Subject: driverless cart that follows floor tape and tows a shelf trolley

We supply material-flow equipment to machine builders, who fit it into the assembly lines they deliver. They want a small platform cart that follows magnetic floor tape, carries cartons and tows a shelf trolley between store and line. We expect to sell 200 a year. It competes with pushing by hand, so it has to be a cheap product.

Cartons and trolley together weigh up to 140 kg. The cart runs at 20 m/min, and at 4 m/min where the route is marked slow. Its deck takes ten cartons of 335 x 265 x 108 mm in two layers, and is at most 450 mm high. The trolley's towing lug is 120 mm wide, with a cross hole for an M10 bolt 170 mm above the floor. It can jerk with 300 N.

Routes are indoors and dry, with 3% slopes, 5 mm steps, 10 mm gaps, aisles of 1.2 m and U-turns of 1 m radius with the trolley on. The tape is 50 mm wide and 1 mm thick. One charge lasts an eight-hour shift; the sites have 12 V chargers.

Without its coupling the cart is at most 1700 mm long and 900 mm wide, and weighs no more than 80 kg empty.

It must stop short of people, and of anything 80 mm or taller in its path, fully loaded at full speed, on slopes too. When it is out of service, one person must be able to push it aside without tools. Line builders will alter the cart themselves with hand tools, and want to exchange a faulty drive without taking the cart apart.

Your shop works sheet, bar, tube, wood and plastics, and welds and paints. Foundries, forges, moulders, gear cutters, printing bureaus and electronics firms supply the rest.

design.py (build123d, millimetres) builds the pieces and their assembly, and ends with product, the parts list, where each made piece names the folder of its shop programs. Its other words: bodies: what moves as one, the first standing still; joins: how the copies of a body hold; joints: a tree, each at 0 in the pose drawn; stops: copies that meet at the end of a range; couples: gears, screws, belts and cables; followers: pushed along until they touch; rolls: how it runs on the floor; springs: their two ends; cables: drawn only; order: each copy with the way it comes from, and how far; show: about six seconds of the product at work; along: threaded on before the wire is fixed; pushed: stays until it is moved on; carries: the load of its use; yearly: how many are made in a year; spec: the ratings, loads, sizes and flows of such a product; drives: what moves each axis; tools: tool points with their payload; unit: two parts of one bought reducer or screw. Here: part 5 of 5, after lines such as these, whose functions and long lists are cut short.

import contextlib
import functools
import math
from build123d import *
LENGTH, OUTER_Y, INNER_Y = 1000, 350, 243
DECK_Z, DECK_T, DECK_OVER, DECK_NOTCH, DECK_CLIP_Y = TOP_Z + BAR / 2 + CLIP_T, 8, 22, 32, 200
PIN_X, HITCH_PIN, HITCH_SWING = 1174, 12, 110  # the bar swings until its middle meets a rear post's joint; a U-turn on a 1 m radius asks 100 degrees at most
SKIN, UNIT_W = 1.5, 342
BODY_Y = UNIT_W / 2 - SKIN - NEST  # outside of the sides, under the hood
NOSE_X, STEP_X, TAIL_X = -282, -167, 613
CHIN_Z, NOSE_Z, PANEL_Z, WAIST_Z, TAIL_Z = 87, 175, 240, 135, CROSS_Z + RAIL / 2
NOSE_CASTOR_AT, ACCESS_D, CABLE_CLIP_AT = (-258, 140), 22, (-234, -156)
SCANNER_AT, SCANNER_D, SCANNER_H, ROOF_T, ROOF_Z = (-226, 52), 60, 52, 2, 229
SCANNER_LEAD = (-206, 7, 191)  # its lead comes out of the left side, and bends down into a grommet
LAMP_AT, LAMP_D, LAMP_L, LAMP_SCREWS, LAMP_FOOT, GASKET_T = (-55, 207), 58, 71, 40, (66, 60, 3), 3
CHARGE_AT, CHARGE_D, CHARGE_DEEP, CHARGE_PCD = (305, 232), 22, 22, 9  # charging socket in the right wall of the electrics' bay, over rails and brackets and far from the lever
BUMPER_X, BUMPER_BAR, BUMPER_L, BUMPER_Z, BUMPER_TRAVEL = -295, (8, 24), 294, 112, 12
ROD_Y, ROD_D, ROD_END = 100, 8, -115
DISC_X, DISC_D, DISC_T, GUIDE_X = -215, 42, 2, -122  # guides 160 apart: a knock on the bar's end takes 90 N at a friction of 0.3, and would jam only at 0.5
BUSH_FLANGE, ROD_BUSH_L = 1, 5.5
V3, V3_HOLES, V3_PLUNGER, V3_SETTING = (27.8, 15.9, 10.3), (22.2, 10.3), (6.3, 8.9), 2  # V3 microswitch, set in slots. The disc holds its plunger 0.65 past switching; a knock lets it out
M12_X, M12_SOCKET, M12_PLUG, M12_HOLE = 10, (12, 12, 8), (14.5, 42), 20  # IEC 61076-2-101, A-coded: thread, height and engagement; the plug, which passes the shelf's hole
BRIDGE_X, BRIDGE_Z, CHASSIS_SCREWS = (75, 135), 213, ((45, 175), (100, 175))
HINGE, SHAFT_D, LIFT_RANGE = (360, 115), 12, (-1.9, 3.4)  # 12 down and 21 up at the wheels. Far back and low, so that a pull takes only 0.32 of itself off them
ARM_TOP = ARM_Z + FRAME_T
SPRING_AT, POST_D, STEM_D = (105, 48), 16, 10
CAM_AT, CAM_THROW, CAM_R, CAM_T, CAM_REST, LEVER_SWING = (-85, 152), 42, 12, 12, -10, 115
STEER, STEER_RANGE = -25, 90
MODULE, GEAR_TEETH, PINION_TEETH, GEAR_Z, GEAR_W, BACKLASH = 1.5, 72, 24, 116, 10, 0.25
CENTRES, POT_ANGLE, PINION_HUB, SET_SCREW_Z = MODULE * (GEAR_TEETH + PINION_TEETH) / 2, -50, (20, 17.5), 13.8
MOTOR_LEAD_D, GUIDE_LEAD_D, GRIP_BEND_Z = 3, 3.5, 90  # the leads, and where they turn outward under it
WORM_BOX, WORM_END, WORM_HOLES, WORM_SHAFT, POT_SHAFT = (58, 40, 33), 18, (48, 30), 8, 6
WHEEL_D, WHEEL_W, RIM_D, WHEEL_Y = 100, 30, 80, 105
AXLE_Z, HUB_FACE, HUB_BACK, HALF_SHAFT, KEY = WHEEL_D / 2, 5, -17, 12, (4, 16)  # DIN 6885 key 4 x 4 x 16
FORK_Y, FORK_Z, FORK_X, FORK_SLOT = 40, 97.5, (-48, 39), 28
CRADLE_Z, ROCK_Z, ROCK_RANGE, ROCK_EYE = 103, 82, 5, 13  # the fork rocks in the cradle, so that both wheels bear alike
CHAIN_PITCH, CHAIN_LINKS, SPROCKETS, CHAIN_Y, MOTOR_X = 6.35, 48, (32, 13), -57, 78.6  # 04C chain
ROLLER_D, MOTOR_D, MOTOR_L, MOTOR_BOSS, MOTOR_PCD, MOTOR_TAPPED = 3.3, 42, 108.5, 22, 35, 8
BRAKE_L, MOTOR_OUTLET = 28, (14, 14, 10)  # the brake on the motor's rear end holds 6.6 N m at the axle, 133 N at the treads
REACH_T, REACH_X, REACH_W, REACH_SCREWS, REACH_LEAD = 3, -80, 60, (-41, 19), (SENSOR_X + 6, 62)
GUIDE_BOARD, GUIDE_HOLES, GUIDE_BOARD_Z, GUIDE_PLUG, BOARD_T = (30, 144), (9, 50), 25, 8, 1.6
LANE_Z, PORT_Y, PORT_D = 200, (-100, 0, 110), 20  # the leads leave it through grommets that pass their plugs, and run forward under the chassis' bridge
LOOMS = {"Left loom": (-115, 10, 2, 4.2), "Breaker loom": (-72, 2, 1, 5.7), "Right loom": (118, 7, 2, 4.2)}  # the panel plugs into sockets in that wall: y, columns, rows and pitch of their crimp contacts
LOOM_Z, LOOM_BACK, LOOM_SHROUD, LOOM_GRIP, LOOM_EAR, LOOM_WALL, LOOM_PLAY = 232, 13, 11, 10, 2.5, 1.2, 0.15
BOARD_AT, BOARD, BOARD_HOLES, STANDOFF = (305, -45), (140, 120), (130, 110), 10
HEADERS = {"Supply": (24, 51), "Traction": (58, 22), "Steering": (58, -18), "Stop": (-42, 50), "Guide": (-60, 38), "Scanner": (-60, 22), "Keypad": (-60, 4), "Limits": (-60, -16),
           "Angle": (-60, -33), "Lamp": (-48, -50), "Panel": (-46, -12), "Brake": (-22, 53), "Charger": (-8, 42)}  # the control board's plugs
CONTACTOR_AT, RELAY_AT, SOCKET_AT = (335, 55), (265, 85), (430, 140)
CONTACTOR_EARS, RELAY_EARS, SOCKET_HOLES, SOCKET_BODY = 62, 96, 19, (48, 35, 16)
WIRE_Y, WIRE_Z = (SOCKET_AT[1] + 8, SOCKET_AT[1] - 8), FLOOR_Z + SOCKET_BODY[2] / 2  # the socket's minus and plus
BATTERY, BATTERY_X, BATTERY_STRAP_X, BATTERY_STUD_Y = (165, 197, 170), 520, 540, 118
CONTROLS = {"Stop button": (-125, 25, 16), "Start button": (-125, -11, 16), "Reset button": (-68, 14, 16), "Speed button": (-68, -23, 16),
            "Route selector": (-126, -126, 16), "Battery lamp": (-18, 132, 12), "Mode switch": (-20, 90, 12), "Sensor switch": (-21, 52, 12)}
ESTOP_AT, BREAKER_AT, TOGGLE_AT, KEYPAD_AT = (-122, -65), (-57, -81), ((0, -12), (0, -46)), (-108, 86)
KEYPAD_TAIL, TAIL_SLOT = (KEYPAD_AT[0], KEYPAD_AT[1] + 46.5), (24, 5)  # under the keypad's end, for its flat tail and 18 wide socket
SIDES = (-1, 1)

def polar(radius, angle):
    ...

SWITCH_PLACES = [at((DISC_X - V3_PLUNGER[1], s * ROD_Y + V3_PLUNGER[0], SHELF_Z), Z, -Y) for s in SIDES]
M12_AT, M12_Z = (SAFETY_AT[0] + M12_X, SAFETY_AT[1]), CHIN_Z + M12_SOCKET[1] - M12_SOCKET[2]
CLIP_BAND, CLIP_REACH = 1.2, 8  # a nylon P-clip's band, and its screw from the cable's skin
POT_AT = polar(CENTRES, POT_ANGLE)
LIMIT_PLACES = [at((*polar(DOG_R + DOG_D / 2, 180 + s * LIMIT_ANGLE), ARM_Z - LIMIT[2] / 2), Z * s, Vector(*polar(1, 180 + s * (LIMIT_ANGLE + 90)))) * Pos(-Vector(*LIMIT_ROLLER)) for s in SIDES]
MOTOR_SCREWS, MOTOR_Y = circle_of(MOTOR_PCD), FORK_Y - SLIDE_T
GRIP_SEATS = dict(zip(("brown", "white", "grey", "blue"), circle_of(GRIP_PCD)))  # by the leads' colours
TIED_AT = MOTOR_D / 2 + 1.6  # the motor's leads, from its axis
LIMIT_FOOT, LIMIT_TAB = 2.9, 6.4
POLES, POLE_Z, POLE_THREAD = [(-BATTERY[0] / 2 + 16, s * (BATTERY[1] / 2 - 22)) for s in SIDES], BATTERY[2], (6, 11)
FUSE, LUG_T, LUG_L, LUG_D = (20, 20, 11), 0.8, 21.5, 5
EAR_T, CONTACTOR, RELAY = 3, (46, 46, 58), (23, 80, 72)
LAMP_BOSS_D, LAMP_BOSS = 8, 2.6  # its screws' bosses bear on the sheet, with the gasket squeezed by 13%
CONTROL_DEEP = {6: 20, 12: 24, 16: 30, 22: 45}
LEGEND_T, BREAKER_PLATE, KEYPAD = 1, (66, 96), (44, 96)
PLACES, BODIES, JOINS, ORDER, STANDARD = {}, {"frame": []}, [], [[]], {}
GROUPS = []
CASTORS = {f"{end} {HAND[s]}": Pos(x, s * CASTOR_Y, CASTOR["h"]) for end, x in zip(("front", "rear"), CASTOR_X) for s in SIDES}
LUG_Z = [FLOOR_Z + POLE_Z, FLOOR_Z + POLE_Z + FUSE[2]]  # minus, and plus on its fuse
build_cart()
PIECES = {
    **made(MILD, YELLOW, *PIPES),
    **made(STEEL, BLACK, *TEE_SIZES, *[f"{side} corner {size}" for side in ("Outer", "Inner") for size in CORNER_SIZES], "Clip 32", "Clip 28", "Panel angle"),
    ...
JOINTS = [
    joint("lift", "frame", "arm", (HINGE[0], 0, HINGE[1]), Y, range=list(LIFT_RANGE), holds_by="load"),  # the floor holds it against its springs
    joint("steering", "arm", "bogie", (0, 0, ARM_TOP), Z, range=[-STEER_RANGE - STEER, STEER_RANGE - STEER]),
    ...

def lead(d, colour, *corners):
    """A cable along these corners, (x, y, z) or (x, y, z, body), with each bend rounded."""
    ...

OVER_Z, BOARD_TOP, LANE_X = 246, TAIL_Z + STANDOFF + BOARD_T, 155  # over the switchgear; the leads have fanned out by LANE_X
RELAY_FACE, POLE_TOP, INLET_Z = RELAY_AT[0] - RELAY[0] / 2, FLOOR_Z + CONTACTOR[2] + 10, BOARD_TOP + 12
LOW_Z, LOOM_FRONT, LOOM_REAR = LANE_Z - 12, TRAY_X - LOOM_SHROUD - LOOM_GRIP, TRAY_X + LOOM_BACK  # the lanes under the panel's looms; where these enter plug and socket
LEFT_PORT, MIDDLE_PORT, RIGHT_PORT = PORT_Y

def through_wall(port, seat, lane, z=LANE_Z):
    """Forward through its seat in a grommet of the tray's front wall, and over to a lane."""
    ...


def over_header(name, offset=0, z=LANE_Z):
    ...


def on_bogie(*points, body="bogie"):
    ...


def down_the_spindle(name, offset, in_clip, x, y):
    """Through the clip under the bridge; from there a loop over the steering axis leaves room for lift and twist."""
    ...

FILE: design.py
def to_traction_motor(colour, name, offset, in_clip, in_tie):
    """It crosses to the fork on the rocking axis, and passes beside the rear pivot."""
    x, y, z, low = MOTOR_X + in_tie[0], 27 - in_tie[0], AXLE_Z + TIED_AT + in_tie[1], ROCK_Z + 4 + in_tie[1]
    return lead(MOTOR_LEAD_D, colour, *down_the_spindle(name, offset, in_clip, *GRIP_SEATS[colour]), *on_bogie((*GRIP_SEATS[colour], GRIP_BEND_Z)),
                *on_bogie((28, y, low), (x, y, z), (x, MOTOR_L - MOTOR_Y - MOTOR_OUTLET[2] / 2, z), body="axle"))


def to_charging_socket(k, reach):
    """Straight onto a contact: plus, minus, and the one that the charger's plug grounds."""
    u, v = polar(CHARGE_PCD / 2, -120 * k)
    return [(CHARGE_AT[0] + u, BODY_Y - CHARGE_DEEP - gap, CHARGE_AT[1] + v) for gap in (reach, 0)]


def charging_wire(colour, k, y, reach):
    bend, end = to_charging_socket(k, reach)
    return lead(4, colour, (SOCKET_END, y, WIRE_Z - 2), (bend[0] + 30, y, WIRE_Z - 2), (*bend[:2], WIRE_Z - 2), bend, end)


def to_limit_switch(s, place):
    """The two share a plug, and so a grommet."""
    tab, out = [tuple((place * Pos(0.8, -LIMIT_FOOT - LIMIT_TAB - gap)).position) for gap in (0, 25)]
    return lead(2.4, "grey", *over_header("Limits", s * 2.5, LANE_Z + 3 + 5 * s), *through_wall(MIDDLE_PORT, polar(5.8, 120 - 60 * s), s * 96, LOW_Z), (60, s * 96, LOW_Z), (*out[:2], 175), (*out, "arm"), (*tab, "arm"))


def to_loom_plug(name, d, colour, start, column, low, slant):
    """From a terminal under the panel, down to its own height and aslant to the lane of its column; then under the bridge, and up into the plug."""
    y, columns, _, pitch = LOOMS[name]
    lane = y + (column - (columns - 1) / 2) * pitch
    turn = start[0] + max(slant * abs(start[1] - lane), 10 * d)
    return lead(d, colour, start, (*start[:2], low), (turn, lane, low), (LANE_X - 9, lane, LANE_Z + 2), (LOOM_FRONT - 14, lane, LOOM_Z), (LOOM_FRONT, lane, LOOM_Z))


def terminal(x, y, d, legend=0):
    return x, y, PANEL_Z + legend - CONTROL_DEEP[d]


def loom(name, slant, *leads):
    """Each lead: its diameter, colour and terminal, and the middle of its columns in the plug."""
    return [to_loom_plug(name, d, colour, start, column, min(start[2] - 4 * d, LANE_Z + 9), slant) for d, colour, start, column in leads]


def from_loom_socket(name, offset, x):
    return [(end, LOOMS[name][0] + offset, LOOM_Z) for end in (LOOM_REAR, x)]


def to_pole(k):
    x, y, z, plug, drop = BATTERY_X + POLES[k][0], POLES[k][1] + LUG_L, LUG_Z[k] + LUG_D / 2, WIRE_Y[k], 52
    top = [(x, plug, z), (x + drop, plug, z - drop)] if k else [(x, y + 20, z), (x + drop, y + 80, z), (x + drop, plug, z)]
    return lead(4, ("black", "red")[k], (x, y, z), *top, (x + drop, plug, WIRE_Z), (SOCKET_AT[0] + SOCKET_BODY[0] / 2 + 32, plug, WIRE_Z))


SOCKET_END, BREAKER_PITCH = SOCKET_AT[0] - SOCKET_BODY[0] / 2, LOOMS["Breaker loom"][3]
INLET = [(BOARD_AT[0] + HEADERS["Supply"][0] + i * 2.85, BOARD_AT[1] + HEADERS["Supply"][1] + j * 2.85) for i, j in ((-1, -1), (-1, 1), (1, -1), (1, 1))]  # battery; to and from the contactor; return
POLE_X, BREAKER_Y = [CONTACTOR_AT[0] + s * 12 for s in SIDES], [LOOMS["Breaker loom"][0] + s * BREAKER_PITCH / 2 for s in SIDES]
TABS = [tuple((place * Pos(V3[0] / 2 + 8, 4.5, V3[2] / 2)).position) for place in SWITCH_PLACES]
CLIP_LOOP = (CABLE_CLIP_AT[1] + CLIP_REACH + 1.5, NOSE_Z - SKIN - CLIP_BAND - 1.5)
TERMINALS = {name: terminal(*control) for name, control in CONTROLS.items()}
CABLES = [
    # Power
    to_pole(0), to_pole(1),
    lead(4, "red", *from_loom_socket("Breaker loom", -BREAKER_PITCH / 2, 230), (250, BREAKER_Y[0], OVER_Z + 8), (355, BREAKER_Y[0], OVER_Z + 8),
         (355, WIRE_Y[1], OVER_Z + 8), (355, WIRE_Y[1], WIRE_Z + 2), (SOCKET_END, WIRE_Y[1], WIRE_Z + 2)),
    lead(4, "red", *from_loom_socket("Breaker loom", BREAKER_PITCH / 2, 230), (250, BREAKER_Y[1], OVER_Z), (INLET[0][0], BREAKER_Y[1], OVER_Z), (*INLET[0], OVER_Z), (*INLET[0], INLET_Z)),
    *[lead(4, "red", (x, CONTACTOR_AT[1], POLE_TOP), (x, CONTACTOR_AT[1], OVER_Z), (*inlet, OVER_Z), (*inlet, INLET_Z)) for x, inlet in zip(POLE_X, INLET[1:3])],
    lead(4, "black", (SOCKET_END, WIRE_Y[0], WIRE_Z + 2), (360, WIRE_Y[0], WIRE_Z + 2), (360, WIRE_Y[0], OVER_Z - 10), (360, 45, OVER_Z - 10), (*INLET[3], OVER_Z - 10), (*INLET[3], INLET_Z)),
    charging_wire("red", 0, WIRE_Y[1], 36), charging_wire("black", 1, WIRE_Y[0], 24),
    lead(2.4, "grey", *over_header("Charger", 0, CHARGE_AT[1]), *to_charging_socket(2, 50)),
    # Bogie and swing arm
    *[to_traction_motor(colour, "Traction", s * 2.54, (s * 1.5, -1.7), (-s * 1.55, 0)) for s, colour in zip(SIDES, ("blue", "brown"))],
    to_traction_motor("white", "Brake", 0, (1.7, 1.4), (0, 2.7)),
    lead(GUIDE_LEAD_D, "grey", *down_the_spindle("Guide", 0, (-1.6, 1.4), *GRIP_SEATS["grey"]),
         *on_bogie((*GRIP_SEATS["grey"], GRIP_BEND_Z), (-28, 0, ROCK_Z + 2), (FORK_X[0] + 6, 0, REACH_LEAD[1]), (REACH_LEAD[0] + 1, 0, REACH_LEAD[1]), (REACH_LEAD[0] + 1, 0, GUIDE_BOARD_Z + BOARD_T))),
    lead(3.5, "black", *over_header("Steering", 0, LOW_Z + 2), (265, 0, LOW_Z + 2), *through_wall(MIDDLE_PORT, (0, -5.3), 0)[:-1],
         (188, -10, ARM_TOP + WORM_BOX[2] / 2, "arm"), (CENTRES - WORM_END + WORM_BOX[0] + 52, -10, ARM_TOP + WORM_BOX[2] / 2, "arm")),
    lead(3, "grey", *over_header("Angle"), *through_wall(LEFT_PORT, (4, 0), -82, LANE_Z - 3), (85, -82, LOW_Z + 2), (*POT_AT, LOW_Z + 2), (*POT_AT, ARM_TOP + 19, "arm")),
    *[to_limit_switch(-s, place) for s, place in zip(SIDES, LIMIT_PLACES)],
    # The panel's three looms
    *loom("Left loom", 0.5, (2.4, "grey", TERMINALS["Route selector"], 0.5), (3, "yellow", terminal(*ESTOP_AT, 22, LEGEND_T), 2.5), (2.4, "grey", TERMINALS["Start button"], 4),
          (2.4, "grey", TERMINALS["Stop button"], 5), (2.4, "grey", TERMINALS["Speed button"], 6), (2.4, "yellow", TERMINALS["Reset button"], 7),
          *[(2.4, "grey", terminal(x, y, 6), column) for (x, y), column in zip(TOGGLE_AT, (9, 8))]),
    *loom("Right loom", 2, (2.4, "grey", TERMINALS["Sensor switch"], 0), (2.4, "grey", TERMINALS["Mode switch"], 1), (2.4, "grey", TERMINALS["Battery lamp"], 6),
          (3, "grey", (*KEYPAD_TAIL, PANEL_Z), 3.5)),  # the flat tail and its extension, drawn as one round lead
    *[to_loom_plug("Breaker loom", 4, "red", terminal(BREAKER_AT[0], BREAKER_AT[1] + s * 2.5, 12, LEGEND_T), k, LANE_Z - 7, 2) for k, s in enumerate(SIDES)],
    # From their sockets: 14 and 6 cores to the panel's plug on the board, 7 to the keypad's, 6 to the relay
    lead(6, "grey", *from_loom_socket("Left loom", 8, BOARD_AT[0] + HEADERS["Panel"][0]), *over_header("Panel", -3, LOOM_Z)[::-1]),
    lead(4, "grey", *from_loom_socket("Right loom", 8, BOARD_AT[0] + HEADERS["Panel"][0]), *over_header("Panel", 7, LOOM_Z)[::-1]),
    lead(4, "grey", *from_loom_socket("Right loom", 0, BOARD_AT[0] + HEADERS["Keypad"][0]), *over_header("Keypad", 0, LOOM_Z)[::-1]),
    lead(4, "yellow", *from_loom_socket("Left loom", -8, 234), (234, -78, LANE_Z + 18), (234, 50, LANE_Z + 18), (RELAY_FACE, 50, LANE_Z + 18)),
    # Nose
    lead(4, "black", *over_header("Scanner", 0, LANE_Z + 12), (240, 70, LANE_Z + 10), (240, RIGHT_PORT + 3, LANE_Z), *through_wall(RIGHT_PORT, (3, 0), 140, LOW_Z)[1:], (-100, 140, LOW_Z), (-150, 140, 150),
         (*SCANNER_LEAD[:2], 150), SCANNER_LEAD, (SCANNER_LEAD[0], SCANNER_AT[1] - SCANNER_D / 2, SCANNER_LEAD[2])),
    lead(3, "black", *over_header("Lamp"), *through_wall(LEFT_PORT, (-2, 2), -142), (-148, -142, LANE_Z), (-148, *LAMP_AT), (STEP_X - LAMP_BOSS - 3, *LAMP_AT)),
    lead(3, "yellow", TABS[0], (TABS[0][0], -134, TABS[0][2]), (-249, CLIP_LOOP[0], 125), (-249, CLIP_LOOP[0], 150), (-249, *CLIP_LOOP), (-190, *CLIP_LOOP), (-150, CLIP_LOOP[0], 164), (-100, CLIP_LOOP[0], LOW_Z),
         *through_wall(LEFT_PORT, (-2, -4), CLIP_LOOP[0], LOW_Z)[::-1], (228, -75, LOW_Z - 4), (228, 58, LOW_Z - 4), (RELAY_FACE, 58, LOW_Z - 4)),
    lead(3, "yellow", TABS[1], (TABS[1][0], 60, TABS[1][2]), (TABS[1][0], 60, 142), (-150, 114, 142), (-100, 114, LOW_Z), *through_wall(RIGHT_PORT, (-2, -4), 114, LOW_Z)[::-1], (RELAY_FACE, RIGHT_PORT, LOW_Z)),
    lead(4.5, "yellow", (*M12_AT, M12_Z + M12_PLUG[1]), (*M12_AT, 160), (-150, 127, 160), (-100, 127, LOW_Z), *through_wall(RIGHT_PORT, (-2.5, 3.5), 127, LOW_Z)[::-1],
         *[(x, RIGHT_PORT - 2.5, LANE_Z + 12) for x in (236, RELAY_FACE)]),
    # Board to relay, 8 cores with the brake's pair; relay to contactor
    lead(4.5, "yellow", *over_header("Stop", 0, LOW_Z - 6), (RELAY_AT[0], RELAY_AT[1] - RELAY[1] / 2, LOW_Z - 6)),
    lead(3, "yellow", (RELAY_AT[0] + RELAY[0] / 2, CONTACTOR_AT[1], LANE_Z - 10), (CONTACTOR_AT[0] - CONTACTOR[0] / 2, CONTACTOR_AT[1], LANE_Z - 10)),
]

product = {
    "name": "Tape-guided platform cart with bolt-on drive unit",
    "yearly": 200,
    "pieces": PIECES,
    "bodies": BODIES,
    "joins": JOINS,
    "joints": JOINTS,
    "stops": [{"joint": "lift", "at": LIFT_RANGE[0], "between": ["Stop washer-1", "Chassis-1"]}, {"joint": "lift", "at": LIFT_RANGE[1], "between": ["Spring post-1", "Chassis-1"]},
              *[{"joint": "lever", "at": end, "between": ["Lever-1", "Lever stop-1"]} for end in (0, LEVER_SWING)],
              *[{"joint": "axle rock", "at": s * ROCK_RANGE, "between": ["Fork-1", "Cradle-1"]} for s in SIDES],
              {"joint": "bumper", "at": 0, "between": ["Circlip 8-1", "Rod bush-1"]}, {"joint": "bumper", "at": BUMPER_TRAVEL, "between": ["Bumper bar-1", "Rod bush-1"]},
              *[{"joint": "hitch", "at": s * HITCH_SWING, "between": ["Drawbar-1", f"Outer corner 32x32-{k + 1}"]} for k, s in enumerate(SIDES)]],
    "couples": [{"follows": "steering rotor", "drive": "steering", "ratio": -GEAR_TEETH / PINION_TEETH, "between": ["Steering pinion-1", "Steering gear-1"]},
                {"follows": "sensor rotor", "drive": "steering", "ratio": -GEAR_TEETH / PINION_TEETH, "between": ["Sensor pinion-1", "Steering gear-1"]},
                {"follows": "traction rotor", "drive": "traction", "between": ["Small sprocket-1", "Large sprocket-1"], "belt": "Chain-1"},
                {"follows": "right wheel", "drive": "differential", "ratio": -1, "between": ["Right half shaft-1", "Left half shaft-1"], "unit": True}],
    "followers": [{"joint": "lift", "between": ["Swing arm-1", "Cam-1"], "pushed": True}],
    "springs": [*[{"copy": f"Lift spring-{k + 1}", "from": ["arm", [SPRING_AT[0], s * SPRING_AT[1], ARM_TOP]], "to": ["frame", [SPRING_AT[0], s * SPRING_AT[1], BRIDGE_Z]]} for k, s in enumerate(SIDES)],
                *[{"copy": f"Bumper spring-{k + 1}", "from": ["bumper", [DISC_X + DISC_T, s * ROD_Y, BUMPER_Z]], "to": ["frame", [GUIDE_X - BUSH_FLANGE, s * ROD_Y, BUMPER_Z]]} for k, s in enumerate(SIDES)]],
    "rolls": {"along": [-1, 0, 0], "wheels": [[f"{name} wheel", f"{'Swivel' if k < 2 else 'Locked'} castor tyre-{k % 2 + 1}"] for k, name in enumerate(CASTORS)]},
    "drives": [{"joint": "traction", "by": ["Traction motor-1", "Traction motor shaft-1"], "rated": 3.5, "peak": 7, "speed": 385, "brake": True},
               {"joint": "steering", "by": ["Steering motor-1", "Steering motor shaft-1"], "rated": 5, "peak": 10, "speed": 55}],
    "tools": [{"on": "Deck-1", "at": [LENGTH / 2, 0, DECK_Z + DECK_T], "payload_kg": 140}],
    # Battery rail, 12 V 15 A: battery, 25 A fuse on its pole, polarised plug, the breaker's loom to the panel (the main switch) and back, the control board's 23 A plug, and from there through the contactor (2.5 mm2).
    #   The charging socket hangs between fuse and breaker; its third contact goes to a plug of its own on the board, and the controller doesn't drive while a charger is plugged in.
    # Motor rail, 12 V 14 A at most, behind the contactor: 35 A transistor bridge with 2 W shunts -> traction motor (5.5 A, limited to 11 A, with a thermal cut-out; two 1.5 mm2 wires through the spindle);
    #   a like bridge -> steering motor (1.2 A, limited to 2.4 A), which its worm holds. A resistor keeps the rail's capacitor charged, so that the contactor closes without inrush.
    # Brake, 0.4 A: motor rail, 1 A fuse, the safety relay's second output, coil (two cores through the spindle), the controller's low-side switch. The rolling motor keeps the rail alive,
    #   but the open output parts the coil from it: the brake springs shut whatever controller and transistor do.
    # Logic rail, 12 V 1.5 A, behind a 2 A fuse: scanner, lamp (low-side switch), battery lamp, sounder, the regulator of the 5 V rail, and the safety relay, whose supply terminals feed the contactor's coil and the safety scanner.
    # 5 V 0.2 A: controller, guide board (four cores through the spindle), potentiometer (three cores), limit switches, keypad and panel switches. No two of the board's plugs are alike.
    # Panel: each control's lead is crimped into the left or the right loom's plug. From the sockets in the wall, sleeved bundles run core for core to the board's crimp plugs and to the relay.
    # Stop circuit (yellow): emergency button and both bumper switches -> the safety relay's latching input, which the reset button arms. The scanner's two stop outputs (by way of the board) -> its first self-resetting input,
    #   so that the cart drives on once the field is free. The relay's first output -> contactor's coil; the mirror contact comes back in the same four-core lead, and a welded pole bars the next start.
    #   The safety scanner's two OSSD outputs -> the relay's second self-resetting input, in one four-core lead with its supply; neither the controller nor a panel switch can bridge them.
    # The leads are tied up to the holes in the bridge; only the clips and the tie at moving ends are drawn
    "cables": CABLES,
    "order": GROUPS + ORDER[0],
    "show": [{"move": {"steering": -STEER}, "seconds": 0.8}, {"move": {"traction": 360, "roll": round(math.pi * WHEEL_D)}, "seconds": 1.8},
             {"move": {"steering": 70, "hitch": 70}, "seconds": 1}, {"move": {"steering": -35, "hitch": -45}, "seconds": 1.4},
             {"move": {"bumper": BUMPER_TRAVEL}, "seconds": 0.3}, {"move": {"bumper": 0}, "seconds": 0.3}, {"move": {"lever": LEVER_SWING}, "seconds": 1}],
    "carries": [{"on": ["Deck-1"], "newtons": 1375}],
    "spec": {"grams": 61000,
             "volts": 12, "watts": 98, "run_hours": 8,  # a shift at half the full power
             "loads": [{"on": "Drawbar-1", "newtons": 300, "way": [1, 0, 0]}]},  # the trolley's jerk
}
